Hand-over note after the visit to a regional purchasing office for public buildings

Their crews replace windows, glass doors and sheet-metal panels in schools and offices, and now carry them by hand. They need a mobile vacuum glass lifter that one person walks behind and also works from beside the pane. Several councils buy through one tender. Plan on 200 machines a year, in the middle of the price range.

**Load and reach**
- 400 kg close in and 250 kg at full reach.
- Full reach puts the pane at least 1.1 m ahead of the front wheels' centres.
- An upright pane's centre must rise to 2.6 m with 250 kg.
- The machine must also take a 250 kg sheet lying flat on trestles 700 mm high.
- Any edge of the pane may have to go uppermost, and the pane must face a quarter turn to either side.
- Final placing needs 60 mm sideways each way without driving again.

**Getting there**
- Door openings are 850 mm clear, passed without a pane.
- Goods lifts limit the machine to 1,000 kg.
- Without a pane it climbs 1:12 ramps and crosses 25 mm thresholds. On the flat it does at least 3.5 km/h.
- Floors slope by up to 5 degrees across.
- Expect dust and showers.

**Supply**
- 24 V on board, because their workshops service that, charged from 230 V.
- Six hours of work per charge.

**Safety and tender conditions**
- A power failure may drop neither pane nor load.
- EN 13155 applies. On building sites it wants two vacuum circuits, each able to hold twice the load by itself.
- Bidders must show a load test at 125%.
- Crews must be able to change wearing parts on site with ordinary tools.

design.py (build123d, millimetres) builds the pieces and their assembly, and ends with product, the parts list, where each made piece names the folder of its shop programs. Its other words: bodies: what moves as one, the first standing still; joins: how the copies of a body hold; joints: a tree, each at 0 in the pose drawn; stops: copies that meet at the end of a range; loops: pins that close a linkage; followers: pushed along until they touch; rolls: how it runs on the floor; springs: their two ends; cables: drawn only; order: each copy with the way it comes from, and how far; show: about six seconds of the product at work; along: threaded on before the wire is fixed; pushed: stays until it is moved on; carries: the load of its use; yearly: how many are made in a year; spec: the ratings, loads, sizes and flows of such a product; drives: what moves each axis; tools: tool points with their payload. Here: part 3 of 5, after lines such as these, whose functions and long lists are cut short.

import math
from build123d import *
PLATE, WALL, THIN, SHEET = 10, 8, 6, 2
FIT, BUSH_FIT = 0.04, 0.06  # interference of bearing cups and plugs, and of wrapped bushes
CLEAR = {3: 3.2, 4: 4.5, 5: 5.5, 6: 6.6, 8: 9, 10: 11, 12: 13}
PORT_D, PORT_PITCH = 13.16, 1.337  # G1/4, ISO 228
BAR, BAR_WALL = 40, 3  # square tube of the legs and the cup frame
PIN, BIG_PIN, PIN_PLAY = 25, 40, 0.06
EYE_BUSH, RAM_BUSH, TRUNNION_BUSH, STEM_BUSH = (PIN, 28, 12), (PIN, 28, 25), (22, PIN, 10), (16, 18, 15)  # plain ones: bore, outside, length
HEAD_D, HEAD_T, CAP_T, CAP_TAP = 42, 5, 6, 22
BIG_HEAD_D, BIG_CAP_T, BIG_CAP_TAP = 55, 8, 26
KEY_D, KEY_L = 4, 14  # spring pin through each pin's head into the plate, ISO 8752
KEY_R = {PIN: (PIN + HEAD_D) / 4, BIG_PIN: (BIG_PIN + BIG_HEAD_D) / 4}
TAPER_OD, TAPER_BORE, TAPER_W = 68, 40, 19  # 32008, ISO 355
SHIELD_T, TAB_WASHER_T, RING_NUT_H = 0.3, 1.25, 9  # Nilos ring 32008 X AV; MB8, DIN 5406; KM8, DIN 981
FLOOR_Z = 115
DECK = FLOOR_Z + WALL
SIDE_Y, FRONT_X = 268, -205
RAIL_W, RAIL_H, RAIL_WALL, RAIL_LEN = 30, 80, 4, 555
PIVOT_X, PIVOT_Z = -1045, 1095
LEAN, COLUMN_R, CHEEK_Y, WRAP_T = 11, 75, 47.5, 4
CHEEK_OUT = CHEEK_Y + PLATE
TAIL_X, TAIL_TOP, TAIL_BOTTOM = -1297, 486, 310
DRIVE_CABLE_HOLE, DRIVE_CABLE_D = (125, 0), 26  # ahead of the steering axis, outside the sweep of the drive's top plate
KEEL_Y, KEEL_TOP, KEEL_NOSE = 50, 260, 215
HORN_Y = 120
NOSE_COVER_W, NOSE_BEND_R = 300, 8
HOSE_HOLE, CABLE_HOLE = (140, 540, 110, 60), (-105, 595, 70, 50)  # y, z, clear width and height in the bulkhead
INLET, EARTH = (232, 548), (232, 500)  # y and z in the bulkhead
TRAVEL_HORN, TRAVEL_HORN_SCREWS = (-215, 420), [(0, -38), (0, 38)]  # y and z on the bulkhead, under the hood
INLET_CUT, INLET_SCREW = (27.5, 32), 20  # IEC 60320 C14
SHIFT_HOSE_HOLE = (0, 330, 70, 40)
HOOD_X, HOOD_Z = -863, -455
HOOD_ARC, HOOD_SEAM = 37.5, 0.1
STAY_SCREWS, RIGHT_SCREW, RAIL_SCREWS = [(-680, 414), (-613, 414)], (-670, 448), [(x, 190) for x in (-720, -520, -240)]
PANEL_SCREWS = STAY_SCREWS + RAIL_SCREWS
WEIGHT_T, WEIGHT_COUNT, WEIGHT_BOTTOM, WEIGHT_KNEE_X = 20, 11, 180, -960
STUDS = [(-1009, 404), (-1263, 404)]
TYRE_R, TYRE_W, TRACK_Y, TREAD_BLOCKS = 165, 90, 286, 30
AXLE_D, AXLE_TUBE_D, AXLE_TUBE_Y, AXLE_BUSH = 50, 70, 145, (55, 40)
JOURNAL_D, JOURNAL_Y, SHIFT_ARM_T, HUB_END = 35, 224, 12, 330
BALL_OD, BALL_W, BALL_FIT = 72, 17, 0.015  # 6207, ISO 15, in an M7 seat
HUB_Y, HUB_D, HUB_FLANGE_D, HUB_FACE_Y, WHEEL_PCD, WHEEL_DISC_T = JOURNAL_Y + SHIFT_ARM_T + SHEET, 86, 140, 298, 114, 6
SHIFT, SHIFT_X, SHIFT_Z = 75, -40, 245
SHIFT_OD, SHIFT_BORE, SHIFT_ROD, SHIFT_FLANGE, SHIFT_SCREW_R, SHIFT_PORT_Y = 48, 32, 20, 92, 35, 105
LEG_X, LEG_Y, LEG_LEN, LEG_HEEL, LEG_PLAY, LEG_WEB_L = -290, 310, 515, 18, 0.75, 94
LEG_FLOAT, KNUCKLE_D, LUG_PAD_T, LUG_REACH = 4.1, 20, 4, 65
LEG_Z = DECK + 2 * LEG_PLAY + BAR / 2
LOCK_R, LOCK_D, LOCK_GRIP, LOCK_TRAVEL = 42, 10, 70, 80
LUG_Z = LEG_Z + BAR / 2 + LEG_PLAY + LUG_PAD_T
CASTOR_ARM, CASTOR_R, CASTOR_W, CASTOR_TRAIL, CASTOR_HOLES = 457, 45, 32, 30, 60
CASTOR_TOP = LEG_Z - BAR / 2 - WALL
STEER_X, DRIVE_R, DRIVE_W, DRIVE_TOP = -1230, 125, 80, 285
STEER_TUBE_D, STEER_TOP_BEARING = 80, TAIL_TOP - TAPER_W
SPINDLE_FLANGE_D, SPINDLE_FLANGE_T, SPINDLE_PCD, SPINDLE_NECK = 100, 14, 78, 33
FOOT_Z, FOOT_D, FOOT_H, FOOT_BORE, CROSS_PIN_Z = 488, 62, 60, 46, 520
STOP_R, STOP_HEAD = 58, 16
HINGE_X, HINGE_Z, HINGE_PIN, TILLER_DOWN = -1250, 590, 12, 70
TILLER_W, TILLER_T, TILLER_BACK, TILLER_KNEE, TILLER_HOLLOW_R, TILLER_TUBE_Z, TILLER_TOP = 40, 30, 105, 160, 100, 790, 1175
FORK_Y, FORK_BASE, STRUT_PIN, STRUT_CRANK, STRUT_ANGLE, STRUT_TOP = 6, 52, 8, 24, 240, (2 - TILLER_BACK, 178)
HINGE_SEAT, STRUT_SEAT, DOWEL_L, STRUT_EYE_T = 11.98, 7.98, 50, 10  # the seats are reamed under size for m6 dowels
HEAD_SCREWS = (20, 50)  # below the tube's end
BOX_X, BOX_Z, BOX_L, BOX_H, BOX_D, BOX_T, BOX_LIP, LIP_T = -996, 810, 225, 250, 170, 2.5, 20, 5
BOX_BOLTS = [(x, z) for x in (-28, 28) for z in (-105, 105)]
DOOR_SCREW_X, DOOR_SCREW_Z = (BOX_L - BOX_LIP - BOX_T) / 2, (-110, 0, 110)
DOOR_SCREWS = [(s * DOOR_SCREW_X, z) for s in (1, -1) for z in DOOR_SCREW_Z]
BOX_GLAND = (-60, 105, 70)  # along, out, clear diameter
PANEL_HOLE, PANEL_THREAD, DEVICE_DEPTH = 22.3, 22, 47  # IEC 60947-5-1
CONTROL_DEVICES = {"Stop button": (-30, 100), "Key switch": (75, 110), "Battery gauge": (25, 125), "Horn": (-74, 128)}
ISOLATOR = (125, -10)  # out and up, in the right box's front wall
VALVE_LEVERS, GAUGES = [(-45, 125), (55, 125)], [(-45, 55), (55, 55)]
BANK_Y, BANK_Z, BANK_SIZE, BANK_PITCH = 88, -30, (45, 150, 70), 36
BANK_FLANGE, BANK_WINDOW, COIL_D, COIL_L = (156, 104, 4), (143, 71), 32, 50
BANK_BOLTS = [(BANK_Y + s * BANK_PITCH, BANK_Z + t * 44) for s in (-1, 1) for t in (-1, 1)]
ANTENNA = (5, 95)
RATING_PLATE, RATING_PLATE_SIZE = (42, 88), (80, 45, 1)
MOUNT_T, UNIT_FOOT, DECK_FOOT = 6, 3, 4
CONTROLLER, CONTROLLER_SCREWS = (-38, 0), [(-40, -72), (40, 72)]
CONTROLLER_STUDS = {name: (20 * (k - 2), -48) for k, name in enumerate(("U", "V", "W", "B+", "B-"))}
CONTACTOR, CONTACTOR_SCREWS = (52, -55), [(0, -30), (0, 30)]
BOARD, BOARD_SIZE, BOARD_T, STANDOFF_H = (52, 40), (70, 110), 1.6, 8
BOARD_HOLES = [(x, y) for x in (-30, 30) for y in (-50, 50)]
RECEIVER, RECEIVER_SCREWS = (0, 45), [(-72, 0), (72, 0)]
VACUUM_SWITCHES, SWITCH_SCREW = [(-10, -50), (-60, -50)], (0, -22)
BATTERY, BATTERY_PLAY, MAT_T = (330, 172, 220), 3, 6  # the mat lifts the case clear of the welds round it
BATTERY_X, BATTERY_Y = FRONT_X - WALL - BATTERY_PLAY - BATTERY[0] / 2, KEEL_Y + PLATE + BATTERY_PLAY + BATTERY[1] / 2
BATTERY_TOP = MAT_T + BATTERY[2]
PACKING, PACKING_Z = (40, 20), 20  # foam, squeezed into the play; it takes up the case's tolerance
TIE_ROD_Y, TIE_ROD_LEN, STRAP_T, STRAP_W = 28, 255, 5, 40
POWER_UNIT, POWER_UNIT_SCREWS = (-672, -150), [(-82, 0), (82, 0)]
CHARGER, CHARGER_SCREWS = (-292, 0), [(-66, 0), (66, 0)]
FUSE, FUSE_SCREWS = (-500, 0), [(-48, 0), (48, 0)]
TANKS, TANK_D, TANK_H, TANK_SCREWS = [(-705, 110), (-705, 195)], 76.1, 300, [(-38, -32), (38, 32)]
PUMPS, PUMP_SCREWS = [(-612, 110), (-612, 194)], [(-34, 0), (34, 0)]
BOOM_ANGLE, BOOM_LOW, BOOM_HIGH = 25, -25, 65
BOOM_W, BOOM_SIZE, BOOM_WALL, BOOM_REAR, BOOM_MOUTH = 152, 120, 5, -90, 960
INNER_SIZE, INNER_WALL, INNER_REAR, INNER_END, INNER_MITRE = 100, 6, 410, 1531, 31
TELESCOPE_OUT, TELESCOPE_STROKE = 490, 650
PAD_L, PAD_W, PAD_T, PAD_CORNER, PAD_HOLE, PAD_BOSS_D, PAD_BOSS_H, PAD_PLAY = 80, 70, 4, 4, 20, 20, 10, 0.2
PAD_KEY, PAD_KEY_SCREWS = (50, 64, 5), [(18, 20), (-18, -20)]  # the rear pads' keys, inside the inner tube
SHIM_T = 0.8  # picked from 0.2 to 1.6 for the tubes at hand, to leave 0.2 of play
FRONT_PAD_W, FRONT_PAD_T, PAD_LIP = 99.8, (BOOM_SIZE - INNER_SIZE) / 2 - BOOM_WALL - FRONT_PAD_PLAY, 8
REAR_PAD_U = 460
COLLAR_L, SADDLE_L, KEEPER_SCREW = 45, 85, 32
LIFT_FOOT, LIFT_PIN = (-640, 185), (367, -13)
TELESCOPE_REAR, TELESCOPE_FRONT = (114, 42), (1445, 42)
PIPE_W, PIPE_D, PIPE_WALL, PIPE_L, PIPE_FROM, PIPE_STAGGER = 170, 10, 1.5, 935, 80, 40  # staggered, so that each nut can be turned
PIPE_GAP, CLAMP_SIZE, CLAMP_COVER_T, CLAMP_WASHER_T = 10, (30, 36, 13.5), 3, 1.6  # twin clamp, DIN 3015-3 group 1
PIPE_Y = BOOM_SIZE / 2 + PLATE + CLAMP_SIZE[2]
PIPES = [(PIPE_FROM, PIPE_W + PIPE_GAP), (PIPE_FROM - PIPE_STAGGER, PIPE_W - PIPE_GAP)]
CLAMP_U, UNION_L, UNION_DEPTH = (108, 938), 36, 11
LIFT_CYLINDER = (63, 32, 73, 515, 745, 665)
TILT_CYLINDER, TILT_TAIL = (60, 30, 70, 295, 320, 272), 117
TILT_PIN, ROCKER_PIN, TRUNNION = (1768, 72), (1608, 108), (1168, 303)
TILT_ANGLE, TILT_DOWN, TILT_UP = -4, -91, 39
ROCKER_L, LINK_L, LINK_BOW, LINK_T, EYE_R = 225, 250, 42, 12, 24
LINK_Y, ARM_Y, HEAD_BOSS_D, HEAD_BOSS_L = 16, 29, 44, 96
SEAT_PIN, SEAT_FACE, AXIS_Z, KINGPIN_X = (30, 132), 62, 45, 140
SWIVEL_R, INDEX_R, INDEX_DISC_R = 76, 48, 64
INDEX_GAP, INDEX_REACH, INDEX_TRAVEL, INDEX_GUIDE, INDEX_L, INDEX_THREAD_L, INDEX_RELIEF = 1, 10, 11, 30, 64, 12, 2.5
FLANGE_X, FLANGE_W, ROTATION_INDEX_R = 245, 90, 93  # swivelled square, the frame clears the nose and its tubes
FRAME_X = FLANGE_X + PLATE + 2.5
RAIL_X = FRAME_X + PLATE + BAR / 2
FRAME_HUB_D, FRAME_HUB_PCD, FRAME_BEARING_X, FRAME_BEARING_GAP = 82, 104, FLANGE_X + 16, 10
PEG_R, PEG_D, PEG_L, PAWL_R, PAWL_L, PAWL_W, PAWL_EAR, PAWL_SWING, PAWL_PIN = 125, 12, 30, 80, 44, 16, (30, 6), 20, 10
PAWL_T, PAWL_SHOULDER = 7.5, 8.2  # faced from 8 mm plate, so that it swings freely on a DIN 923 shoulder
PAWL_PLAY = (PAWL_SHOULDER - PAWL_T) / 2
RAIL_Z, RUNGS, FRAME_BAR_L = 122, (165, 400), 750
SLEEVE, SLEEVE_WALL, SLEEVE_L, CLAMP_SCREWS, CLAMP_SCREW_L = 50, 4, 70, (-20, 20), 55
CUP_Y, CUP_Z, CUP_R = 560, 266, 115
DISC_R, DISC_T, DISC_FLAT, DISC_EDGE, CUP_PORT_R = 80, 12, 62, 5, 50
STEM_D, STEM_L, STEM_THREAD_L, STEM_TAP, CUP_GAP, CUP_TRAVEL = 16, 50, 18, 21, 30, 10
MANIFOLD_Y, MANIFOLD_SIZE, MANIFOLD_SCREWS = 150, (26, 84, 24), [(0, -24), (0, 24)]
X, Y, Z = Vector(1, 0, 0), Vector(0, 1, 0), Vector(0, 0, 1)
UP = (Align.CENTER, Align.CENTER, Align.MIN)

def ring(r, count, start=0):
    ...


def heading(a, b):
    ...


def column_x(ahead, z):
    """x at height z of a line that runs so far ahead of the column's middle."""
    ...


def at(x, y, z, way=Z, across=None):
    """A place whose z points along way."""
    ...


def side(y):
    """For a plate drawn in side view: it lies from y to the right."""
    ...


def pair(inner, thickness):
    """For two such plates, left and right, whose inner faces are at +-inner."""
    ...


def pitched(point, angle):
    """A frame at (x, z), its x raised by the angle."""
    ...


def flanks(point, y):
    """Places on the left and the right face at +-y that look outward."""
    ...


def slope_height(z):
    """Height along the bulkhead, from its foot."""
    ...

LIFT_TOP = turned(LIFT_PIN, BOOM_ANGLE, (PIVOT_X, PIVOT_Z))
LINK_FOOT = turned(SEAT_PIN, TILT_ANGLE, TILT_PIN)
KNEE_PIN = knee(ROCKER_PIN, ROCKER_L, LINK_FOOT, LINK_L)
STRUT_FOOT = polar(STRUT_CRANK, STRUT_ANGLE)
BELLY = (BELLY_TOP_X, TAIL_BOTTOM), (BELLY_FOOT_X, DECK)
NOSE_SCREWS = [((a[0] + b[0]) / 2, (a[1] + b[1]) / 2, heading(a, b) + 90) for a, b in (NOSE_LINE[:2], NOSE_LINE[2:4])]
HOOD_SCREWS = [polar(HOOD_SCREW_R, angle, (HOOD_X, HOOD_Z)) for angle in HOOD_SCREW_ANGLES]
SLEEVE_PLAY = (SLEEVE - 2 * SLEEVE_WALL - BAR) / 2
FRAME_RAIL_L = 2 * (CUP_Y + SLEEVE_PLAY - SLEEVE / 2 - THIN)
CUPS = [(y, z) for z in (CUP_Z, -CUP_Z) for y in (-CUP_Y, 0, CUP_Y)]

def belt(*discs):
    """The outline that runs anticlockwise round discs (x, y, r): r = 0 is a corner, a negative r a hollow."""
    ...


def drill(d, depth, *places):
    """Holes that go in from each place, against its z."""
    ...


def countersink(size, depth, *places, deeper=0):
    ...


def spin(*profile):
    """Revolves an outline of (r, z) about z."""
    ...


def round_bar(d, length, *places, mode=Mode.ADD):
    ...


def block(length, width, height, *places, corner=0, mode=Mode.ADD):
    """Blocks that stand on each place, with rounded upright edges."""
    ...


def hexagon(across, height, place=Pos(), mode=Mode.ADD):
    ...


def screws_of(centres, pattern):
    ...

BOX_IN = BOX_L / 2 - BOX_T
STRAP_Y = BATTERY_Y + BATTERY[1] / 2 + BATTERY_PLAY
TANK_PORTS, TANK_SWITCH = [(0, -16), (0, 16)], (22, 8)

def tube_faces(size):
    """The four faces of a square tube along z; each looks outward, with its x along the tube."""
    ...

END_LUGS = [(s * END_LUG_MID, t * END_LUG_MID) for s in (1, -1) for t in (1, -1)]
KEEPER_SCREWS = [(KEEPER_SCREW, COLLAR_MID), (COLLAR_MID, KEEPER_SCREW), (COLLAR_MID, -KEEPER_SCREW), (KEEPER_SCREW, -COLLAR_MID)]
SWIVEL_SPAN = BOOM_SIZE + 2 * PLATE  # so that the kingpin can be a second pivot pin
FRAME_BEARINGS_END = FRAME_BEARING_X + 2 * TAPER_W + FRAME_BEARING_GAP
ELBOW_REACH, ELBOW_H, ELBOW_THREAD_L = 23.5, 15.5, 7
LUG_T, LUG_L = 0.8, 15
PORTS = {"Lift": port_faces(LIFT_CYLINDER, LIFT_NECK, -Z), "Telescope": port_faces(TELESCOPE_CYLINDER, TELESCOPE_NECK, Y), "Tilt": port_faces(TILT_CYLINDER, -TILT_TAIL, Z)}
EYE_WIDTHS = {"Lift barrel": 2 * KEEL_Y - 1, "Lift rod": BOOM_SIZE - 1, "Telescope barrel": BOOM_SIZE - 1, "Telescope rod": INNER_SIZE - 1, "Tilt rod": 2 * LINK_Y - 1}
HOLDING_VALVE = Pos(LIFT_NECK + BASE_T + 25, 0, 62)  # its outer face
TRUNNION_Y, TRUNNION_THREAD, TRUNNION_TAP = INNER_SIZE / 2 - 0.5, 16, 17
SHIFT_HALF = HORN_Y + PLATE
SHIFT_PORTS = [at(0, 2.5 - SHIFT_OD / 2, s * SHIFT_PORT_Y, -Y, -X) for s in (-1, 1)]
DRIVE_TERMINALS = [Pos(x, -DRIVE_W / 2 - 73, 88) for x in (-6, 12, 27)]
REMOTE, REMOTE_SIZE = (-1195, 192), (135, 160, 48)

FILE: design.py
def make_remote_case():
    with BuildPart() as part:
        block(*REMOTE_SIZE, corner=24)
        chamfer(part.edges().group_by(Axis.Z)[0], 14)
        fillet(part.edges().group_by(Axis.Z)[-1], 6)
    return part.part


def make_remote_sticks():
    with BuildPart() as part:
        block(95, 124, 4, corner=12)
        for y in (-38, 38):
            with Locations((0, y, 4)):
                Cone(22, 9, 22, align=UP)
                Cone(7, 12, 52, align=UP)
        round_bar(7, 16, *[Pos(-34, y, 4) for y in (-18, 0, 18)])
    return part.part


def make_remote_stop():
    with BuildPart() as part:
        spin((0, 0), (8, 0), (8, 16), (14, 18), (14, 28, 4), (0, 28))
    return part.part


def make_remote_guard():
    with BuildPart() as part:
        with BuildLine() as bail:
            FilletPolyline((0, -66, 0), (0, -72, 72), (0, 72, 72), (0, 66, 0), radius=30)
        with BuildSketch(Plane(bail.wire() @ 0, z_dir=bail.wire() % 0)) as section:
            Circle(3)
        sweep(section.sketch, bail.wire())
        split(bisect_by=Plane.XY.offset(1))
    return part.part


# ---------------------------------------------------------------- hydraulic, vacuum and electric units
def footed(size, screws, d, foot=DECK_FOOT, corner=4):
    """Adds a case that stands on a base plate with holes for screws."""
    block(*size, corner=corner)
    block(max(size[0], 2 * max(abs(x) for x, _ in screws) + 2.2 * d), max(size[1], 2 * max(abs(y) for _, y in screws) + 2.2 * d), foot, corner=3)
    drill(CLEAR[d], foot, *[Pos(x, y, foot) for x, y in screws])


def make_battery():
    with BuildPart() as part:
        block(*BATTERY, corner=8)
        fillet(part.edges().group_by(Axis.Z)[-1], 5)
        round_bar(20, 8, *[Pos(s * 135, 0, BATTERY[2]) for s in (1, -1)])
    return part.part


POWER_PORTS = [at(-55, s * 20, 215, -X, Z) for s in (1, -1)]  # pressure and tank


def make_power_unit():  # tank, pump block and motor, one above the other
    with BuildPart() as part:
        footed((140, 150, 190), POWER_UNIT_SCREWS, 8, corner=18)
        block(110, 120, 50, Pos(0, 0, 190), corner=6)
        round_bar(114, 160, Pos(0, 0, 240))
        round_bar(28, 14, Pos(50, -57, 190))
        drill(PORT_D, 12, *POWER_PORTS)
    return part.part


def make_charger():
    with BuildPart() as part:
        footed((116, 90, 150), CHARGER_SCREWS, 6)
    return part.part


def make_fuse_holder():
    with BuildPart() as part:
        footed((80, 40, 40), FUSE_SCREWS, 6)
    return part.part


def make_travel_horn():
    with BuildPart() as part:
        footed((52, 52, 22), TRAVEL_HORN_SCREWS, 5, UNIT_FOOT, corner=10)
        round_bar(48, 12, Pos(0, 0, 22))
        drill(36, 10, Pos(0, 0, 34))
    return part.part


def make_vacuum_pump():
    with BuildPart() as part:
        footed((52, 74, 60), PUMP_SCREWS, 6)
        round_bar(50, 85, Pos(0, 0, 60))
    return part.part


def make_controller():
    with BuildPart() as part:
        footed((100, 128, 52), CONTROLLER_SCREWS, 5, UNIT_FOOT)
        round_bar(12, 8, *[Pos(x, y, 52) for x, y in CONTROLLER_STUDS.values()])
    return part.part


def make_contactor():
    with BuildPart() as part:
        footed((52, 46, 72), CONTACTOR_SCREWS, 5, UNIT_FOOT)
        round_bar(10, 12, *[Pos(x, 0, 72) for x in (-14, 14)])
    return part.part


def make_receiver():
    with BuildPart() as part:
        footed((128, 70, 30), RECEIVER_SCREWS, 5, UNIT_FOOT)
    return part.part


def make_vacuum_switch():
    with BuildPart() as part:
        footed((30, 30, 36), [SWITCH_SCREW], 5, UNIT_FOOT)
    return part.part


SWITCH_H = 42


def make_screw_in_switch():
    with BuildPart() as part:
        round_bar(PORT_D, ELBOW_THREAD_L, Pos(0, 0, -ELBOW_THREAD_L))
        hexagon(19, 10)
        round_bar(22, SWITCH_H - 10, Pos(0, 0, 10))
    return part.part


BANK_PORTS = [at((k - 1.5) * BANK_PITCH, s * BANK_SIZE[2] / 2, BANK_SIZE[0] / 2, Y * s) for s in (1, -1) for k in range(4)]
FEED_PORTS = [at(BANK_SIZE[1] / 2, y, z, X, -Y) for y, z in ((-18, 15), (18, 34))]  # pressure and tank, in the end that faces the column


def make_valve_bank():
    """Lies on the box's rear wall, x across the machine, y up; its coils reach into the box."""
    depth, width, height = BANK_SIZE
    with BuildPart() as part:
        block(width, height, depth, corner=3)
        block(*BANK_FLANGE, corner=4)
        coils = [Pos((k - 1.5) * BANK_PITCH, s * BANK_PITCH / 2, -COIL_L) for k in range(4) for s in (1, -1)]
        round_bar(COIL_D, COIL_L, *coils)
        round_bar(8, 6, *[place * Pos(0, 0, -6) for place in coils])  # override pins
        block(1.5, height, 2, *[Pos(k * BANK_PITCH, 0, depth - 2) for k in (-1, 0, 1)], mode=Mode.SUBTRACT)
        drill(PORT_D, 12, *BANK_PORTS, *FEED_PORTS)
        drill(CLEAR[6], BANK_FLANGE[2], *[Pos(y - BANK_Y, z - BANK_Z, BANK_FLANGE[2]) for y, z in BANK_BOLTS])
    return part.part


FITTING_L = 62


def make_hose_end():
    with BuildPart() as part:
        hexagon(19, 8)
        round_bar(13, 6, Pos(0, 0, 8))
        hexagon(19, 16, Pos(0, 0, 14))
        round_bar(20, FITTING_L - 33, Pos(0, 0, 33))
        round_bar(12, 3, Pos(0, 0, 30))
        round_bar(PORT_D, 10, Pos(0, 0, -10))
    return part.part


def make_manifold():
    with BuildPart() as part:
        block(*MANIFOLD_SIZE, corner=2)
        drill(CLEAR[5], MANIFOLD_SIZE[2], *[Pos(x, y, MANIFOLD_SIZE[2]) for x, y in MANIFOLD_SCREWS])
    return part.part


def panel_device(*head):  # what lies behind the panel is a plain cylinder
    """A device for a 22 mm panel hole; head is its outline above the panel."""
    with BuildPart() as part:
        spin((0, -DEVICE_DEPTH), (10, -DEVICE_DEPTH), (10, -16), (PANEL_THREAD / 2, -16), (PANEL_THREAD / 2, 0), *head)
    return part.part


def make_stop_button():
    return panel_device((14.75, 0), (14.75, 11), (10, 11), (10, 20), (20, 29), (20, 38, 4), (0, 39))


def make_key_switch():
    return panel_device((15, 0), (14, 8), (5, 8), (5, 12), (0, 12))


def make_isolator():
    with BuildPart() as part:
        add(panel_device((20, 0), (20, 6), (12, 10), (0, 10)))
        block(40, 9, 14, Pos(0, 0, 10), corner=4)
    return part.part


INLET_BODY, INLET_MOUTH = (INLET_CUT[0] - 0.4, INLET_CUT[1] - 0.4), (24.6, 16.6)


def make_mains_inlet():
    with BuildPart() as part:
        extrude(belt((INLET_SCREW, 0, 5), (13.5, 16, 2), (-13.5, 16, 2), (-INLET_SCREW, 0, 5), (-13.5, -16, 2), (13.5, -16, 2)), amount=3)
        block(*INLET_BODY, 24, Pos(0, 0, -24), corner=2.3)
        block(*INLET_MOUTH, 16.5, Pos(0, 5, -13.5), corner=2, mode=Mode.SUBTRACT)
        for x, y in ((-7, 3), (7, 3), (0, 7)):
            block(2, 4, 15, Pos(x, y, -13.5))
            block(0.8, 6.3, 8, Pos(x, y, -32))
        countersink(3, 3, *[Pos(s * INLET_SCREW, 0, 3) for s in (1, -1)])
    return part.part


def make_inlet_boot():
    """Covers the inlet's tabs, and grips the two leads in its neck."""
    length, width = INLET_BODY
    with BuildPart() as part:
        block(length + 4, width + 4, 34, Pos(0, 0, -WALL - 34), corner=4)
        round_bar(16, 8, Pos(0, 3.5, -WALL - 42))
        block(length - FIT, width - FIT, 32, Pos(0, 0, -WALL - 32), corner=2.3, mode=Mode.SUBTRACT)
        round_bar(11.5, 10, Pos(0, 3.5, -WALL - 42), mode=Mode.SUBTRACT)
    return part.part


def make_inlet_cap():  # its tether is left off
    length, width = INLET_MOUTH
    with BuildPart() as part:
        block(length + 3, width + 4, 2, corner=3)
        block(length + FIT, width + FIT, 8, Pos(0, 0, -8), corner=2)
        block(length - 3, width - 3, 8, Pos(0, 0, -8), corner=1, mode=Mode.SUBTRACT)
    return part.part


def make_antenna():
    return panel_device((20, 0), (19, 14, 6), (0, 14))


def make_battery_gauge():
    return panel_device((17, 0), (16, 6), (0, 6))


def make_horn_sounder():
    return panel_device((15, 0), (14, 10), (0, 10))


def make_lever_valve():
    """The lever's sleeve must be pulled out of its gate before it can be thrown."""
    return panel_device((15, 0), (15, 12), (7, 26), (3, 28), (3, 42), (6, 46), (5, 64, 2), (0, 64))


def make_vacuum_gauge():
    return panel_device((26, 0), (26, 14), (23, 14), (23, 12), (0, 12))


def make_tie_rod():
    with BuildPart() as part:
        round_bar(8, TIE_ROD_LEN, Pos(0, 0, -TIE_ROD_LEN))
    return part.part


# ---------------------------------------------------------------- where each copy stands
COLUMN = pitched((PIVOT_X, PIVOT_Z), LEAN)
BULKHEAD = pitched((column_x(COLUMN_R, DECK), DECK), LEAN) * at(0, 0, 0, X)
BOOM = pitched((PIVOT_X, PIVOT_Z), BOOM_ANGLE)
SEAT = BOOM * pitched(TILT_PIN, TILT_ANGLE)
FRAME = SEAT * Pos(0, 0, AXIS_Z)
KINGPIN = FRAME * Pos(KINGPIN_X, 0, 0)
ROCKER = BOOM * pitched(ROCKER_PIN, heading(ROCKER_PIN, KNEE_PIN))
LINK = BOOM * pitched(KNEE_PIN, heading(KNEE_PIN, LINK_FOOT))
LIFT_RAM = pitched(LIFT_FOOT, heading(LIFT_FOOT, LIFT_TOP))
TELESCOPE_RAM = BOOM * pitched(TELESCOPE_REAR, 0)
TILT_RAM = BOOM * pitched(TRUNNION, heading(TRUNNION, KNEE_PIN))
LIFT_OUT = math.dist(LIFT_FOOT, LIFT_TOP) - LIFT_CYLINDER[4]
TILT_OUT = math.dist(TRUNNION, KNEE_PIN) - TILT_CYLINDER[4]
SHIFT_RAM = at(SHIFT_X, 0, SHIFT_Z, Y)
STEER = Pos(STEER_X, 0, 0)
DRIVE = STEER * Pos(0, 0, DRIVE_R)
TILLER = Pos(HINGE_X, 0, HINGE_Z)
STRUT = TILLER * pitched(STRUT_FOOT, heading(STRUT_FOOT, STRUT_TOP))
GRIP = Pos(HINGE_X - TILLER_BACK, 0, TILLER_TOP)
LEFT_BOX = Pos(BOX_X, CHEEK_OUT, BOX_Z)
RIGHT_BOX = Pos(BOX_X, -CHEEK_OUT, BOX_Z) * Rot(0, 0, 180)
BOXES = [LEFT_BOX, RIGHT_BOX]
LEFT_MOUNT, RIGHT_MOUNT = (box * at(0, BOX_T + MOUNT_T, 0, Y, -X) for box in BOXES)
BANK = LEFT_BOX * at(-BOX_L / 2, BANK_Y, BANK_Z, -X, -Y)
BOX_TOP = BOX_H / 2 + BOX_T
WHEELS = flanks((0, TYRE_R), 0)
CASTORS = [Pos(LEG_X - CASTOR_ARM, s * LEG_Y, CASTOR_TOP) for s in (1, -1)]
HANDSET = Pos(*REMOTE, TAIL_TOP)
OUTER_TUBE, INNER_TUBE = (BOOM * at(u, 0, BOOM_W, X, -Z) for u in (BOOM_REAR, INNER_REAR))
CUP_PLACES = [FRAME * at(RAIL_X + BAR / 2 + CUP_GAP, y, z, X) * Rot(0, 0, -30) for y, z in CUPS]
FLIP = Rot(180, 0, 0)


def spot(frame, x=0, y=0, z=0):
    return [round(v, 3) for v in (frame * Pos(x, y, z)).position]


def way(frame, direction=Z):
    return [round(v, 6) for v in (frame * Pos(direction)).position - frame.position]


def on(base, points, z=0):
    return [base * Pos(x, y, z) for x, y in points]


def within(base, places):
    return [base * place for place in places]


def raised(places, z):
    return [place * Pos(0, 0, z) for place in places]


def on_deck(points, z=0):
    return on(Pos(0, 0, DECK), points, z)


# Each pin: its frame, its place there, and half its grip. The head is on the right.
PINS = {
    "Pivot pin": [(BOOM, (0, 0), BOOM_SIZE / 2 + PLATE), (KINGPIN * Rot(-90, 0, 0), (0, 0), SWIVEL_SPAN / 2)],
    "Boom pin": [(BOOM, point, BOOM_SIZE / 2 + PLATE) for point in (LIFT_PIN, TELESCOPE_REAR)],
    "Nose pin": [(Pos(), LIFT_FOOT, KEEL_Y + PLATE), *[(BOOM, point, INNER_SIZE / 2 + PLATE) for point in (TELESCOPE_FRONT, ROCKER_PIN, TILT_PIN)]],
    "Link pin": [(ROCKER, (ROCKER_L, 0), ARM_Y + LINK_T), (SEAT, SEAT_PIN, ARM_Y + LINK_T)],
}
pin_ends = lambda name, end: [frame * flanks(point, y)[end] for frame, point, y in PINS[name]]
STUD_PLACES = [place for point in STUDS for place in flanks(point, CHEEK_OUT)]
RAM_EYES = {"Lift barrel": LIFT_RAM, "Lift rod": BOOM * pitched(LIFT_PIN, 0), "Telescope barrel": TELESCOPE_RAM, "Telescope rod": BOOM * pitched(TELESCOPE_FRONT, 0)}
LEG_HINGES = [Pos(LEG_X, s * LEG_Y, LEG_Z) for s in (1, -1)]
CLAMP_PLACES = [BOOM * place for u in CLAMP_U for place in flanks((u, PIPE_W), BOOM_SIZE / 2 + PLATE)]
PAWL = FRAME * at(FLANGE_X - PAWL_T - PAWL_PLAY, 0, -PAWL_R, X)

AT = {
    # chassis weldment
    "Floor": [Pos(0, 0, FLOOR_Z)],
    "Left rail": [at(FRONT_X - WALL, SIDE_Y - RAIL_W / 2, DECK + RAIL_H / 2, -X)],
    "Right rail": [at(FRONT_X - WALL, RAIL_W / 2 - SIDE_Y, DECK + RAIL_H / 2, -X)],
    "Cheek": pair(CHEEK_Y, PLATE),
    "Column wrap": [COLUMN * side(CHEEK_Y)],
    "Tail top": [STEER * Pos(0, 0, TAIL_TOP - PLATE)],
    "Tail bottom": [STEER * Pos(0, 0, TAIL_BOTTOM)],
    "Tail end": [at(TAIL_X, 0, (TAIL_TOP + TAIL_BOTTOM) / 2, X)],
    "Tail belly": [pitched(BELLY[0], heading(*BELLY)) * Pos(math.dist(*BELLY) / 2, 0, 0) * Rot(0, 0, 90)],
    "Steering tube": [STEER * Pos(0, 0, TAIL_BOTTOM)],
    "Pivot boss": [COLUMN * side(CHEEK_OUT), KINGPIN * Pos(0, 0, -CHEEK_OUT)],
    "Bulkhead": [BULKHEAD],
    "Front wall": [at(FRONT_X - WALL, 0, 0, X)],
    "Keel": pair(KEEL_Y, PLATE),
    "Horn plate": pair(HORN_Y, PLATE),
    "Axle tube": [at(0, -AXLE_TUBE_Y, TYRE_R, Y)],
    "Panel stay": pair(SIDE_Y - WALL, WALL),
    "Leg lug": [Pos(0, 0, LUG_Z), Pos(0, 0, LUG_Z + PLATE) * FLIP],
    "Lug pad": [Pos(LEG_X, LEG_Y, LUG_Z - LUG_PAD_T), Pos(LEG_X, -LEG_Y, LUG_Z) * FLIP],
    "Leg stop": [at(LEG_X + BAR / 2, s * (LEG_Y + 38), (DECK + LUG_Z) / 2, X) for s in (1, -1)],
    "Leg web": [at(LEG_X + BAR / 2 + WALL, s * (SIDE_Y + LEG_WEB_L / 2), (DECK + LUG_Z) / 2, X) for s in (1, -1)],
    "Mains inlet": [BULKHEAD * Pos(INLET[0], slope_height(INLET[1])) * FLIP * Rot(0, 0, 90)],
    "Earth washer": [BULKHEAD * Pos(EARTH[0], slope_height(EARTH[1]), WALL)],
    "Travel horn": [BULKHEAD * Pos(TRAVEL_HORN[0], slope_height(TRAVEL_HORN[1]), WALL)],
    "Hose grommet": [BULKHEAD * Pos(HOSE_HOLE[0], slope_height(HOSE_HOLE[1])) * FLIP],
    "Cable grommet": [BULKHEAD * Pos(CABLE_HOLE[0], slope_height(CABLE_HOLE[1])) * FLIP],
    "Front grommet": [at(FRONT_X, *SHIFT_HOSE_HOLE[:2], X)],
    "Tail grommet": [STEER * Pos(*DRIVE_CABLE_HOLE, TAIL_TOP), STEER * Pos(*DRIVE_CABLE_HOLE, TAIL_BOTTOM) * FLIP],
    # covers and weights
    "Left panel": pair(SIDE_Y, SHEET)[:1],
    "Right panel": pair(SIDE_Y, SHEET)[1:],
    "Panel screw": [place for point in PANEL_SCREWS for place in flanks(point, SIDE_Y + SHEET)] + flanks(RIGHT_SCREW, SIDE_Y + SHEET)[1:],
    "Hood crown": [Pos(HOOD_X, 0, HOOD_Z)],
    "Hood shoulder": [Pos(HOOD_X, 0, HOOD_Z) * Rot(0, HOOD_ARC / 2, 0) * Rot(0, 0, angle) for angle in (0, 180)],
    "Hood skirt": pair(SIDE_Y + SHEET, SHEET),
    "Clinch nut": [place * FLIP for point in HOOD_SCREWS for place in flanks(point, SIDE_Y)],
    "Hood screw": [place for point in HOOD_SCREWS for place in flanks(point, SIDE_Y + 2 * SHEET)],
    "Nose cover": [side(NOSE_COVER_W / 2)],
    "Cover screw": [pitched((x, z), angle - 90) * Pos(0, s * (HORN_Y + PLATE / 2), SHEET) for x, z, angle in NOSE_SCREWS for s in (1, -1)],
    "Weight plate": [place for k in range(WEIGHT_COUNT) for place in pair(CHEEK_OUT + k * WEIGHT_T, WEIGHT_T)],
    "Weight stud": STUD_PLACES,
    "Weight cap": raised(STUD_PLACES, WEIGHT_COUNT * WEIGHT_T),
    # pins, caps and bushes
    **{name: pin_ends(name, 1) for name in PINS},
    "Pin cap": [*pin_ends("Boom pin", 0), *pin_ends("Nose pin", 0), *pin_ends("Link pin", 0)],
    "Spring pin": [place * Pos(-KEY_R[BIG_PIN if name == "Pivot pin" else PIN], 0, HEAD_T - KEY_L) for name in PINS for place in pin_ends(name, 1)],
    "Large cap": [*pin_ends("Pivot pin", 0), *raised(WHEELS, HUB_END)],
    "Large bush": [*within(COLUMN, flanks((0, 0), CHEEK_OUT)), KINGPIN * Pos(0, 0, CHEEK_OUT), KINGPIN * FLIP * Pos(0, 0, CHEEK_OUT)],
    "Head bush": [place for frame in (ROCKER, SEAT) for place in within(frame, flanks((0, 0), HEAD_BOSS_L / 2))],
    "Link bush": [LINK * place for x in (0, LINK_L) for place in flanks((x, 0), LINK_Y)],
    "Eye bush": [frame * place for name, frame in RAM_EYES.items() for place in flanks((0, 0), EYE_WIDTHS[name] / 2 - RAM_BUSH[2])] + [ROCKER * at(ROCKER_L, -RAM_BUSH[2] / 2, 0, Y)],
    "Trunnion bush": within(BOOM, flanks(TRUNNION, INNER_SIZE / 2)),
    # front axle and legs
    "Axle bush": raised(WHEELS, AXLE_TUBE_Y - AXLE_BUSH[1]),
    "Axle": WHEELS[:1],
    "Shift arm": within(pitched((0, TYRE_R), heading((0, TYRE_R), (SHIFT_X, SHIFT_Z))), flanks((0, 0), JOURNAL_Y)),
    "Axle spacer": raised(WHEELS, HUB_Y - SHEET),
    "Bearing sleeve": raised(WHEELS, HUB_Y + BALL_W),
    "Shift barrel": [SHIFT_RAM],
    "Shift rod": [SHIFT_RAM],
    "Shift screw": on(SHIFT_RAM * FLIP, ring(SHIFT_SCREW_R, 4, 45), SHIFT_HALF + WALL),
    "Rod screw": flanks((SHIFT_X, SHIFT_Z), JOURNAL_Y + SHIFT_ARM_T),
    "Wheel hub": raised(WHEELS, HUB_Y),

    "Wheel bearing outer": [wheel * Pos(0, 0, y) for wheel in WHEELS for y in (HUB_Y, HUB_END - BALL_W)],
    "Front rim": raised(WHEELS, TRACK_Y),
    "Front tyre": raised(WHEELS, TRACK_Y),
    "Wheel bolt": [place for wheel in WHEELS for place in on(wheel, ring(WHEEL_PCD / 2, 6), HUB_FACE_Y + WHEEL_DISC_T)],
    "Leg": [at(LEG_X + LEG_HEEL, s * LEG_Y, LEG_Z, -X) for s in (1, -1)],
    "Leg knuckle": [place * side(0) for place in LEG_HINGES],
    "Leg plug": [at(LEG_X + LEG_HEEL - LEG_LEN, s * LEG_Y, LEG_Z, -X) for s in (1, -1)],
    "Leg bolt": [Pos(LEG_X, s * LEG_Y, LUG_Z + PLATE) for s in (1, -1)],
    "Leg nut": [at(LEG_X, s * LEG_Y, FLOOR_Z, -Z) for s in (1, -1)],
    "Lock pin": [Pos(LEG_X - LOCK_R, s * LEG_Y, LUG_Z + PLATE) * Rot(0, 0, 90) for s in (1, -1)],
    "Castor pad": CASTORS,
    "Castor plate": CASTORS,
    "Castor fork": CASTORS,
    "Castor wheel": [castor * at(-CASTOR_TRAIL, 0, CASTOR_R - CASTOR_TOP, Y) for castor in CASTORS],
    "Castor screw": [place for castor in CASTORS for place in on(castor * FLIP, ring(CASTOR_HOLES / math.sqrt(2), 4, 45), 3)],
    # drive, steering and tiller
    "Drive housing": [DRIVE],
    "Drive motor": [DRIVE * at(0, -DRIVE_W / 2, 0, -Y)],
    "Terminal boot": within(DRIVE, DRIVE_TERMINALS[:1]),
    "Drive terminal": within(DRIVE, DRIVE_TERMINALS[1:]),
    "Drive end cap": [DRIVE * at(0, DRIVE_W / 2 + 48, 0, Y)],
    "Drive rim": [DRIVE * side(0)],
    "Drive tyre": [DRIVE * side(0)],
    "Steering spindle": [STEER * Pos(0, 0, DRIVE_TOP)],
    "Drive screw": on(STEER, ring(SPINDLE_PCD / 2, 6), DRIVE_TOP + SPINDLE_FLANGE_T),
    "Taper cup": [STEER * Pos(0, 0, TAIL_BOTTOM + TAPER_W) * FLIP, STEER * Pos(0, 0, STEER_TOP_BEARING),
                  FRAME * at(FRAME_BEARING_X + TAPER_W, 0, 0, -X), FRAME * at(FRAME_BEARINGS_END - TAPER_W, 0, 0, X)],
    "Tab washer": raised([STEER * Pos(0, 0, TAIL_TOP), FRAME * at(FRAME_BEARINGS_END, 0, 0, X)], SHIELD_T),
    "Stop screw": [STEER * Pos(STOP_R, 0, TAIL_TOP)],
    "Tiller hub": [STEER * Pos(0, 0, FOOT_Z)],
    "Steering sector": [STEER * Pos(0, 0, FOOT_Z + 1)],
    "Cross pin": [STEER * at(0, -30, CROSS_PIN_Z, Y)],
    "Tiller fork": within(TILLER, pair(FORK_Y, WALL)),
    "Tiller plate": within(TILLER, pair(TILLER_T / 2, PLATE)),
    "Tiller tube": [Pos(HINGE_X - TILLER_BACK, 0, TILLER_TUBE_Z)],
    "Hinge pin": [TILLER * at(0, -DOWEL_L / 2, 0, Y)],
    "Strut pin": [TILLER * at(x, -DOWEL_L / 2, z, Y) for x, z in (STRUT_FOOT, STRUT_TOP)],
    "Strut spacer": within(TILLER, flanks(STRUT_TOP, STRUT_EYE_T / 2 + 0.5)),
    "Tiller grommet": [Pos(HINGE_X - TILLER_BACK, 0, TILLER_TUBE_Z) * FLIP],
    "Strut barrel": [STRUT],
    "Strut rod": [STRUT],
    "Tiller head": [GRIP],
    "Throttle": [GRIP],
    "Belly switch": [GRIP],
    "Head screw": [GRIP * at(TILLER_W / 2, 0, -down, X) for down in HEAD_SCREWS],
    "Remote case": [HANDSET],
    "Remote sticks": [HANDSET * Pos(0, 0, REMOTE_SIZE[2])],
    "Remote stop": [HANDSET * Pos(30, 0, REMOTE_SIZE[2] + 4)],
    "Remote guard": [HANDSET * Pos(-54, 0, REMOTE_SIZE[2] - 1)],
    # boxes
    "Valve box": [LEFT_BOX * Pos(0, 0, -BOX_H / 2)],
    "Control box": [RIGHT_BOX * Pos(0, 0, -BOX_H / 2)],
    "Box bottom": raised(BOXES, -BOX_TOP),
    "Valve top": [LEFT_BOX * Pos(0, 0, BOX_H / 2)],
    "Control top": [RIGHT_BOX * Pos(0, 0, BOX_H / 2)],
    "Box lip": [box * at(s * DOOR_SCREW_X, BOX_D, 0, -Y) for box in BOXES for s in (1, -1)],
    "Box grommet": [box * at(*BOX_GLAND[:2], -BOX_TOP, -Z) for box in BOXES],
    "Box door": [box * at(0, BOX_D, 0, Y) for box in BOXES],
    "Rating plate": [RIGHT_BOX * at(RATING_PLATE[0], BOX_D + SHEET, RATING_PLATE[1], Y)],
    "Door screw": [box * at(x, BOX_D + SHEET, z, Y) for box in BOXES for x, z in DOOR_SCREWS],
    "Valve mount": raised([LEFT_MOUNT], -MOUNT_T),
    "Control mount": raised([RIGHT_MOUNT], -MOUNT_T),
    "Box bolt": on(LEFT_MOUNT, BOX_BOLTS) + on(RIGHT_MOUNT, BOX_BOLTS),
    "Traction controller": on(RIGHT_MOUNT, [CONTROLLER]),
    "Contactor": on(RIGHT_MOUNT, [CONTACTOR]),
    "Radio receiver": on(LEFT_MOUNT, [RECEIVER]),
    "Vacuum switch": on(LEFT_MOUNT, VACUUM_SWITCHES),
    "Unit screw": on(RIGHT_MOUNT, screws_of([CONTROLLER], CONTROLLER_SCREWS) + screws_of([CONTACTOR], CONTACTOR_SCREWS), UNIT_FOOT)
    + on(LEFT_MOUNT, screws_of([RECEIVER], RECEIVER_SCREWS) + screws_of(VACUUM_SWITCHES, [SWITCH_SCREW]), UNIT_FOOT),
    "Standoff": on(RIGHT_MOUNT, screws_of([BOARD], BOARD_HOLES)),
    "Vacuum board": on(RIGHT_MOUNT, [BOARD], STANDOFF_H),
    "Board screw": on(RIGHT_MOUNT, screws_of([BOARD], BOARD_HOLES), STANDOFF_H + BOARD_T),
    **{name: on(RIGHT_BOX, [point], BOX_TOP) for name, point in CONTROL_DEVICES.items()},
    "Isolator": [RIGHT_BOX * at(-BOX_L / 2, *ISOLATOR, -X)],
    "Lever valve": on(LEFT_BOX, VALVE_LEVERS, BOX_TOP),
    "Vacuum gauge": on(LEFT_BOX, GAUGES, BOX_TOP),
    "Antenna": on(LEFT_BOX, [ANTENNA], BOX_TOP),
    "Panel nut": [place * FLIP for place in on(RIGHT_BOX, CONTROL_DEVICES.values(), BOX_H / 2) + on(LEFT_BOX, [*VALVE_LEVERS, *GAUGES, ANTENNA], BOX_H / 2)],
    "Valve bank": [BANK],
    "Bank screw": [LEFT_BOX * at(-BOX_L / 2 - BANK_FLANGE[2], y, z, -X) for y, z in BANK_BOLTS],
    "Bank nut": [LEFT_BOX * at(-BOX_IN, y, z, X) for y, z in BANK_BOLTS],
    "Hose end": within(BANK, BANK_PORTS),
    # under the hood
    "Battery mat": on_deck([(BATTERY_X, s * BATTERY_Y) for s in (1, -1)]),
    "Battery": on_deck([(BATTERY_X, s * BATTERY_Y) for s in (1, -1)], MAT_T),
    "Battery packing": [place for s in (1, -1) for place in (
        at(FRONT_X - WALL, s * BATTERY_Y, DECK + PACKING_Z, -X), at(BATTERY_X - BATTERY[0] / 2 - BATTERY_PLAY, s * BATTERY_Y, DECK + PACKING_Z, X),
        at(BATTERY_X, s * (KEEL_Y + PLATE), DECK + PACKING_Z, Y * s), at(BATTERY_X, s * STRAP_Y, DECK + BATTERY_TOP - PACKING_Z, Y * -s))],
    "Battery chock": [at(BATTERY_X - BATTERY[0] / 2 - BATTERY_PLAY, s * BATTERY_Y, DECK + 15, -X) for s in (1, -1)],
    "Battery strap": [at(BATTERY_X - STRAP_W / 2, 0, DECK + BATTERY_TOP, X)],
    "Tie rod": on_deck([(BATTERY_X, s * TIE_ROD_Y) for s in (1, -1)], TIE_ROD_LEN - WALL),
    "Tie nut": on_deck([(BATTERY_X, s * TIE_ROD_Y) for s in (1, -1)], BATTERY_TOP + STRAP_T),
    "Power unit": on_deck([POWER_UNIT]),
    "Power unit screw": on_deck(screws_of([POWER_UNIT], POWER_UNIT_SCREWS), DECK_FOOT),
    "Charger": on_deck([CHARGER]),
    "Fuse holder": on_deck([FUSE]),
    "Vacuum pump": on_deck(PUMPS),
    "Deck screw": on_deck(screws_of([CHARGER], CHARGER_SCREWS) + screws_of([FUSE], FUSE_SCREWS) + screws_of(PUMPS, PUMP_SCREWS), DECK_FOOT) + on_deck(screws_of(TANKS, TANK_SCREWS), THIN),
    "Tank foot": on_deck(TANKS),
    "Tank shell": on_deck(TANKS, THIN),
    "Tank lid": on_deck(TANKS, THIN + TANK_H),
    "Tank elbow": [place * Rot(0, 0, 180 * (k % 2)) for k, place in enumerate(on_deck(screws_of(TANKS, TANK_PORTS), THIN + TANK_H + WALL))],
    "Tank switch": on_deck(screws_of(TANKS, [TANK_SWITCH]), THIN + TANK_H + WALL),
    # booms
    "Lift barrel": [LIFT_RAM],
    "Overload switch": [LIFT_RAM * HOLDING_VALVE],
    "Lift rod": [LIFT_RAM * Pos(LIFT_OUT, 0, 0)],
    "Outer boom": [OUTER_TUBE],
    "End lug": on(OUTER_TUBE, END_LUGS),
    "Boom end": raised([OUTER_TUBE], -BOOM_WALL),
    "End screw": [place * FLIP for place in on(OUTER_TUBE, END_LUGS, -BOOM_WALL)],
    "Pivot plate": within(BOOM, pair(BOOM_SIZE / 2, PLATE)),
    "Lift plate": within(BOOM, pair(BOOM_SIZE / 2, PLATE)),
    "Collar strap": [BOOM * Pos(BOOM_MOUTH - COLLAR_L / 2, 0, BOOM_W + w) for w in (BOOM_SIZE / 2, -BOOM_SIZE / 2 - PLATE)],
    "Collar side": within(BOOM * Pos(BOOM_MOUTH - COLLAR_L / 2, 0, BOOM_W), pair(BOOM_SIZE / 2, PLATE)),
    "Collar saddle": [BOOM * Pos(BOOM_MOUTH - COLLAR_L, 0, BOOM_W + BOOM_SIZE / 2)],
    "Pad keeper": [BOOM * at(BOOM_MOUTH, 0, BOOM_W, X, Y * s) for s in (1, -1)],
    "Pipe clamp": CLAMP_PLACES + [place * FLIP for place in raised(CLAMP_PLACES, 2 * CLAMP_SIZE[2])],
    "Clamp cover": raised(CLAMP_PLACES, 2 * CLAMP_SIZE[2]),
    "Boom pipe": [BOOM * at(u, s * PIPE_Y, w, X) for s in (1, -1) for u, w in PIPES],
    **{name: [BOOM * at(u + length, s * PIPE_Y, w, X * end, Z) for length, end in ((0, -1), (PIPE_L, 1)) for u, w in PIPES] for name, s in (("Pipe union", 1), ("Tube union", -1))},
    "Front pad": [OUTER_TUBE * face * Pos(BOOM_MOUTH - (PAD_L + PAD_PLAY) / 2 - BOOM_REAR, 0, -BOOM_WALL - FRONT_PAD_T) for face in tube_faces(BOOM_SIZE)],
    "Inner boom": [INNER_TUBE],
    "Rear pad": [INNER_TUBE * face * Pos(REAR_PAD_U - INNER_REAR, 0, SHIM_T) for face in tube_faces(INNER_SIZE)],
    "Nose end": [BOOM * Pos(INNER_END, 0, BOOM_W) * Rot(0, 90 - INNER_MITRE, 0)],
    "Nose plate": within(BOOM, pair(INNER_SIZE / 2, PLATE)),
    "Telescope barrel": [TELESCOPE_RAM],
    "Telescope rod": [TELESCOPE_RAM * Pos(TELESCOPE_OUT, 0, 0)],
    "Banjo": within(LIFT_RAM, PORTS["Lift"]) + within(TELESCOPE_RAM, PORTS["Telescope"]) + within(TILT_RAM, PORTS["Tilt"]) + within(SHIFT_RAM, SHIFT_PORTS)
    + within(BANK, FEED_PORTS) + within(Pos(*POWER_UNIT, DECK), POWER_PORTS),
    # head
    "Tilt barrel": [TILT_RAM],
    "Tilt rod": [TILT_RAM * Pos(TILT_OUT, 0, 0)],
    "Trunnion": within(TILT_RAM, flanks((0, 0), TRUNNION_Y + PLATE + 1)),
    "Head boss": [frame * side(HEAD_BOSS_L / 2) for frame in (ROCKER, SEAT)],
    "Rocker arm": within(ROCKER, pair(ARM_Y, LINK_T)),
    "Curved link": within(LINK, pair(LINK_Y, LINK_T)),
    "Link tie": [LINK * Pos(LINK_L / 2, 0, LINK_BOW - LINK_T / 2)],
    "Seat cheek": within(SEAT, pair(ARM_Y, LINK_T)),
    "Seat face": [FRAME * at(SEAT_FACE, 0, 0, X)],
    "Upper swivel plate": [KINGPIN * Pos(0, 0, SWIVEL_SPAN / 2 - PLATE)],
    "Lower swivel plate": [KINGPIN * Pos(0, 0, -SWIVEL_SPAN / 2)],
    "Index disc": raised([KINGPIN], CHEEK_OUT - PLATE) + raised([KINGPIN], -CHEEK_OUT),
    "Swivel flange": [FRAME * at(FLANGE_X, 0, 0, X)],
    "Rotation spindle": [FRAME * at(FLANGE_X, 0, 0, X)],
    "Stop pawl": [PAWL],
    "Pawl screw": [PAWL * Pos(0, 0, -PAWL_PLAY) * FLIP],
    "Index sleeve": [KINGPIN * Pos(-INDEX_R, 0, CHEEK_OUT + INDEX_GAP), FRAME * at(FRAME_X - INDEX_GAP, 0, ROTATION_INDEX_R, -X)],
    # cup frame
    "Frame hub": [FRAME * at(FRAME_X, 0, 0, X)],
    "Hub screw": on(FRAME * at(FRAME_X, 0, 0, X), ring(FRAME_HUB_PCD / 2, 6), 2 * PLATE),
    "Frame plate": [FRAME * at(FRAME_X, 0, 0, X)],
    "Stop peg": [FRAME * at(FRAME_X + PLATE - PEG_L, 0, PEG_R, X)],
    "Frame rail": [FRAME * at(RAIL_X, -FRAME_RAIL_L / 2, s * RAIL_Z, Y) for s in (1, -1)],
    "Frame rung": [FRAME * Pos(RAIL_X, s * y, BAR / 2 - RAIL_Z) for y in RUNGS for s in (1, -1)],
    "Rail end": [FRAME * at(RAIL_X, s * FRAME_RAIL_L / 2, z, Y * s) for s in (1, -1) for z in (RAIL_Z, -RAIL_Z)],
    "Frame sleeve": [FRAME * Rot(90 - 90 * s, 0, 0) * Pos(RAIL_X, CUP_Y + SLEEVE_PLAY, z - SLEEVE_L / 2) for s in (1, -1) for z in (s * RAIL_Z, -s * RAIL_Z)],
    "Clamp pad": [FRAME * at(RAIL_X, s * (CUP_Y + SLEEVE_PLAY + SLEEVE / 2), z, Y * s) for s in (1, -1) for z in (RAIL_Z, -RAIL_Z)],
    "Clamp screw": [FRAME * at(RAIL_X, s * (CUP_Y - BAR / 2 + BAR_WALL + CLAMP_SCREW_L), z + dz, Y * s) for s in (1, -1) for z in (RAIL_Z, -RAIL_Z) for dz in CLAMP_SCREWS],
    "Cross bar": [FRAME * Pos(RAIL_X, s * CUP_Y, -FRAME_BAR_L / 2) * Rot(0, 0, 90 - 90 * s) for s in (1, -1)],
    "Middle arm": [FRAME * at(RAIL_X, 0, s * (RAIL_Z + BAR / 2), Z * s) for s in (1, -1)],
    "Arm gusset": [FRAME * at(RAIL_X - s * t * THIN / 2, s * BAR / 2, t * (RAIL_Z + BAR / 2), X * s * t, Y * s) for t in (1, -1) for s in (1, -1)],
    "Bar plug": [FRAME * at(RAIL_X, y, math.copysign(FRAME_BAR_L / 2, z), Z * math.copysign(1, z)) for y, z in CUPS],
    "Stem guide": raised(CUP_PLACES, -CUP_GAP - BAR),
    "Stem bush": [cup * place for cup in raised(CUP_PLACES, -CUP_GAP - BAR / 2) for place in raised([Pos(), FLIP], BAR / 2 - 1 - STEM_BUSH[2])],
    "Cup disc": CUP_PLACES,
    "Cup seal": raised(CUP_PLACES, DISC_T),
    "Cup spring": raised(CUP_PLACES, -CUP_GAP),
    "Cup stem": [place * FLIP for place in raised(CUP_PLACES, -CUP_GAP - BAR)],
    "Cup elbow": [cup * Pos(CUP_PORT_R, 0, 0) * FLIP * Rot(0, 0, 60 if z > 0 else -120) for cup, (_, z) in zip(CUP_PLACES, CUPS)],
    "Manifold": [FRAME * at(FRAME_X, s * MANIFOLD_Y, 0, -X) for s in (1, -1)],
}
AT["Cap screw"] = raised(AT["Pin cap"], CAP_T)
AT["Weight screw"] = raised(AT["Weight cap"], CAP_T)
AT["Large cap screw"] = raised(AT["Large cap"], BIG_CAP_T)
AT["Inlet screw"] = on(AT["Mains inlet"][0], [(s * INLET_SCREW, 0) for s in (1, -1)], 3)
AT["Inlet boot"] = AT["Mains inlet"]
AT["Inlet cap"] = on(AT["Mains inlet"][0], [(0, 5)], 3)
AT["Earth lug"] = raised(AT["Earth washer"], 1)
AT["Earth screw"] = raised(AT["Earth lug"], LUG_T)
AT["Travel horn screw"] = on(AT["Travel horn"][0], TRAVEL_HORN_SCREWS, UNIT_FOOT)
AT["Panel nut"].append(AT["Isolator"][0] * Pos(0, 0, -BOX_T) * FLIP)
AT["Wheel bearing inner"] = AT["Wheel bearing outer"]
AT["Taper cone"] = AT["Taper cup"]
AT["Bearing shield"] = raised(AT["Taper cup"], TAPER_W)
AT["Ring nut"] = raised(AT["Tab washer"], TAB_WASHER_T)
AT["Index pin"] = AT["Index sleeve"]
AT["Index spring"] = raised(AT["Index sleeve"], INDEX_GUIDE)
AT["Index knob"] = raised(AT["Index sleeve"], INDEX_L)
AT["Pipe washer"] = raised(AT["Clamp cover"], CLAMP_COVER_T)
AT["Pipe screw"] = raised(AT["Pipe washer"], CLAMP_WASHER_T)
AT["Keeper screw"] = [place for keeper in AT["Pad keeper"] for place in on(keeper, KEEPER_SCREWS, THIN)]
AT["Pad shim"] = raised(AT["Rear pad"], -SHIM_T)
AT["Pad key"] = raised(AT["Rear pad"], -SHIM_T - INNER_WALL)
AT["Pad key screw"] = [place * FLIP for key in AT["Pad key"] for place in on(key, PAD_KEY_SCREWS, -PAD_KEY[2])]
AT["Manifold screw"] = [place for manifold in AT["Manifold"] for place in on(manifold, MANIFOLD_SCREWS, MANIFOLD_SIZE[2])]


def copies(name, piece):
    return [place * piece for place in AT[name]]


# ---------------------------------------------------------------- hoses and wires
# Supply rails
#   230 V: inlet with a 6.3 A fuse, to the charger only. The inlet's earth has a screw of its own in the bulkhead.
#     The charger's interlock contact has a lead to the traction controller's inhibit input: on the mains, the drive stays off and braked.
#   24 V power, 150 A fuse: two 12 V 100 Ah batteries in series; the charger feeds in at the fuse holder. 25 mm2 leads.
#     Isolator, then main contactor; behind it the traction controller (90 A, 150 A peak) and the power unit (65 A).
#   24 V control, 15 A fuse, through the key switch: battery gauge, controller's logic and vacuum board.
#     The stop button follows the key and cuts the contactor's coil and the radio receiver, so that a stop never drops the pane.
#     On the board each vacuum circuit has its own 5 A blade fuse, and alarm and interlock one of 1 A.
#   9 V, 20 mA: a cell on the board keeps the alarm alive when the 24 V fail or the key is turned off.
# Leads of 4 to 7 mm have two or more cores, and each is drawn as one
# Loads and sensors
#   Drive motor (studs U, V and W), spring brake and Hall sensors: traction controller, by the conduit through the tail.
#   Throttle, belly switch, tilt switch and horn button: traction controller's inputs, by the lead inside the tiller.
#   Travel horn (0.3 A): traction controller's horn output, by a lead through the bulkhead.
#   Valve coils and antenna: radio receiver, by its leads in the valve box. The link between the boxes feeds it and returns the start signal for the power unit's relay.
#   Overload switch: the receiver's first limit input, by a lead through the bulkhead. Open, it blocks raising, lowering and running out; drawing in stays free.
#     If it opens while raising, lowering stays free for two seconds, to set the load back or to leave the stroke's end.
#   Vacuum pumps (2.5 A each) with their tank switches: vacuum board J2 and J3. A pump starts at -75 kPa in its tank and stops at -80.
#   Cup switches with the levers' contacts: J4 and J5. Buzzer and lamp: J6. Interlock: J7, to the receiver's second limit input.
#     A lever at suction arms the alarm. It sounds, and raising and running out are blocked, until both cup switches report -70 kPa:
#     so also when a lead breaks or a fuse blows.
# Oil: pressure and tank hoses from the power unit to the valve bank's end; one section each for lift, shift, telescope and tilt.
#   Without radio or battery, the screw on the lift cylinder's holding valve lets the boom down.
# Vacuum, two circuits: pump, tank with switch, lever valve, gauge and cup switch, boom pipe, coil, manifold, three cups in a zigzag.
HOSE, TUBE, POWER, LEAD = (12, "black rubber"), (8, "#d8dade plastic"), 9, 5
COIL_R, COIL_Y = 23, -98
DEVICE_BACK = BOX_TOP - DEVICE_DEPTH
ELBOW_AHEAD, ELBOW_MOUTH = (50, 0, ELBOW_H), (ELBOW_REACH, 0, ELBOW_H)


def along(body, frame, *points):
    """Stations on a body; a fourth entry is the direction there."""
    return [(body, Vector(spot(frame, *p[:3])), Vector(way(frame, p[3])) if len(p) > 3 else None) for p in points]


def fixed(*points):
    return along("chassis", Pos(), *points)


def coil(body, frame, start, end, turns):
    """Stations of a coiled tube, four to a turn."""
    axis = Vector(end) - Vector(start)
    first = axis.cross(X if abs(axis.normalized().X) < 0.5 else Y).normalized()
    second = axis.normalized().cross(first)
    spoke = lambda k: first * math.cos(k * math.pi / 2) + second * math.sin(k * math.pi / 2)
    points = [(*(Vector(start) + axis * (k / turns / 4) + spoke(k) * COIL_R), (spoke(k + 1) * (2 * math.pi * COIL_R) + axis / turns).normalized()) for k in range(4 * turns + 1)]
    return along(body, frame, points[0][:3], *points[1:-1], points[-1][:3])


def run(d, finish, *stretches):
    stations = [station for stretch in stretches for station in stretch]
    points = [point for _, point, _ in stations]
    legs = [(b - a).normalized() for a, b in zip(points, points[1:])]
    flows = [(a + b).normalized() for a, b in zip([legs[0], *legs], [*legs, legs[-1]])]
    tidy = lambda vector, digits: [round(v, digits) for v in vector]
    return {"d": d, "finish": finish, "through": [[body, tidy(point, 1), tidy(flow if given is None else given, 3)] for (body, point, given), flow in zip(stations, flows)]}


def from_bank(port):
    return along("chassis", AT["Hose end"][port], (0, 0, FITTING_L, Z))


def bulkhead(y, z):
    """Straight through the bulkhead."""
    return fixed((column_x(COLUMN_R + WALL / 2, z), y, z, X))


def against(stations):
    return [(body, point, None if given is None else -given) for body, point, given in stations[::-1]]


def gland(box, x, y, inward=True):
    return along("chassis", box, (BOX_GLAND[0] + x, BOX_GLAND[1] + y, -BOX_TOP, Z if inward else -Z))
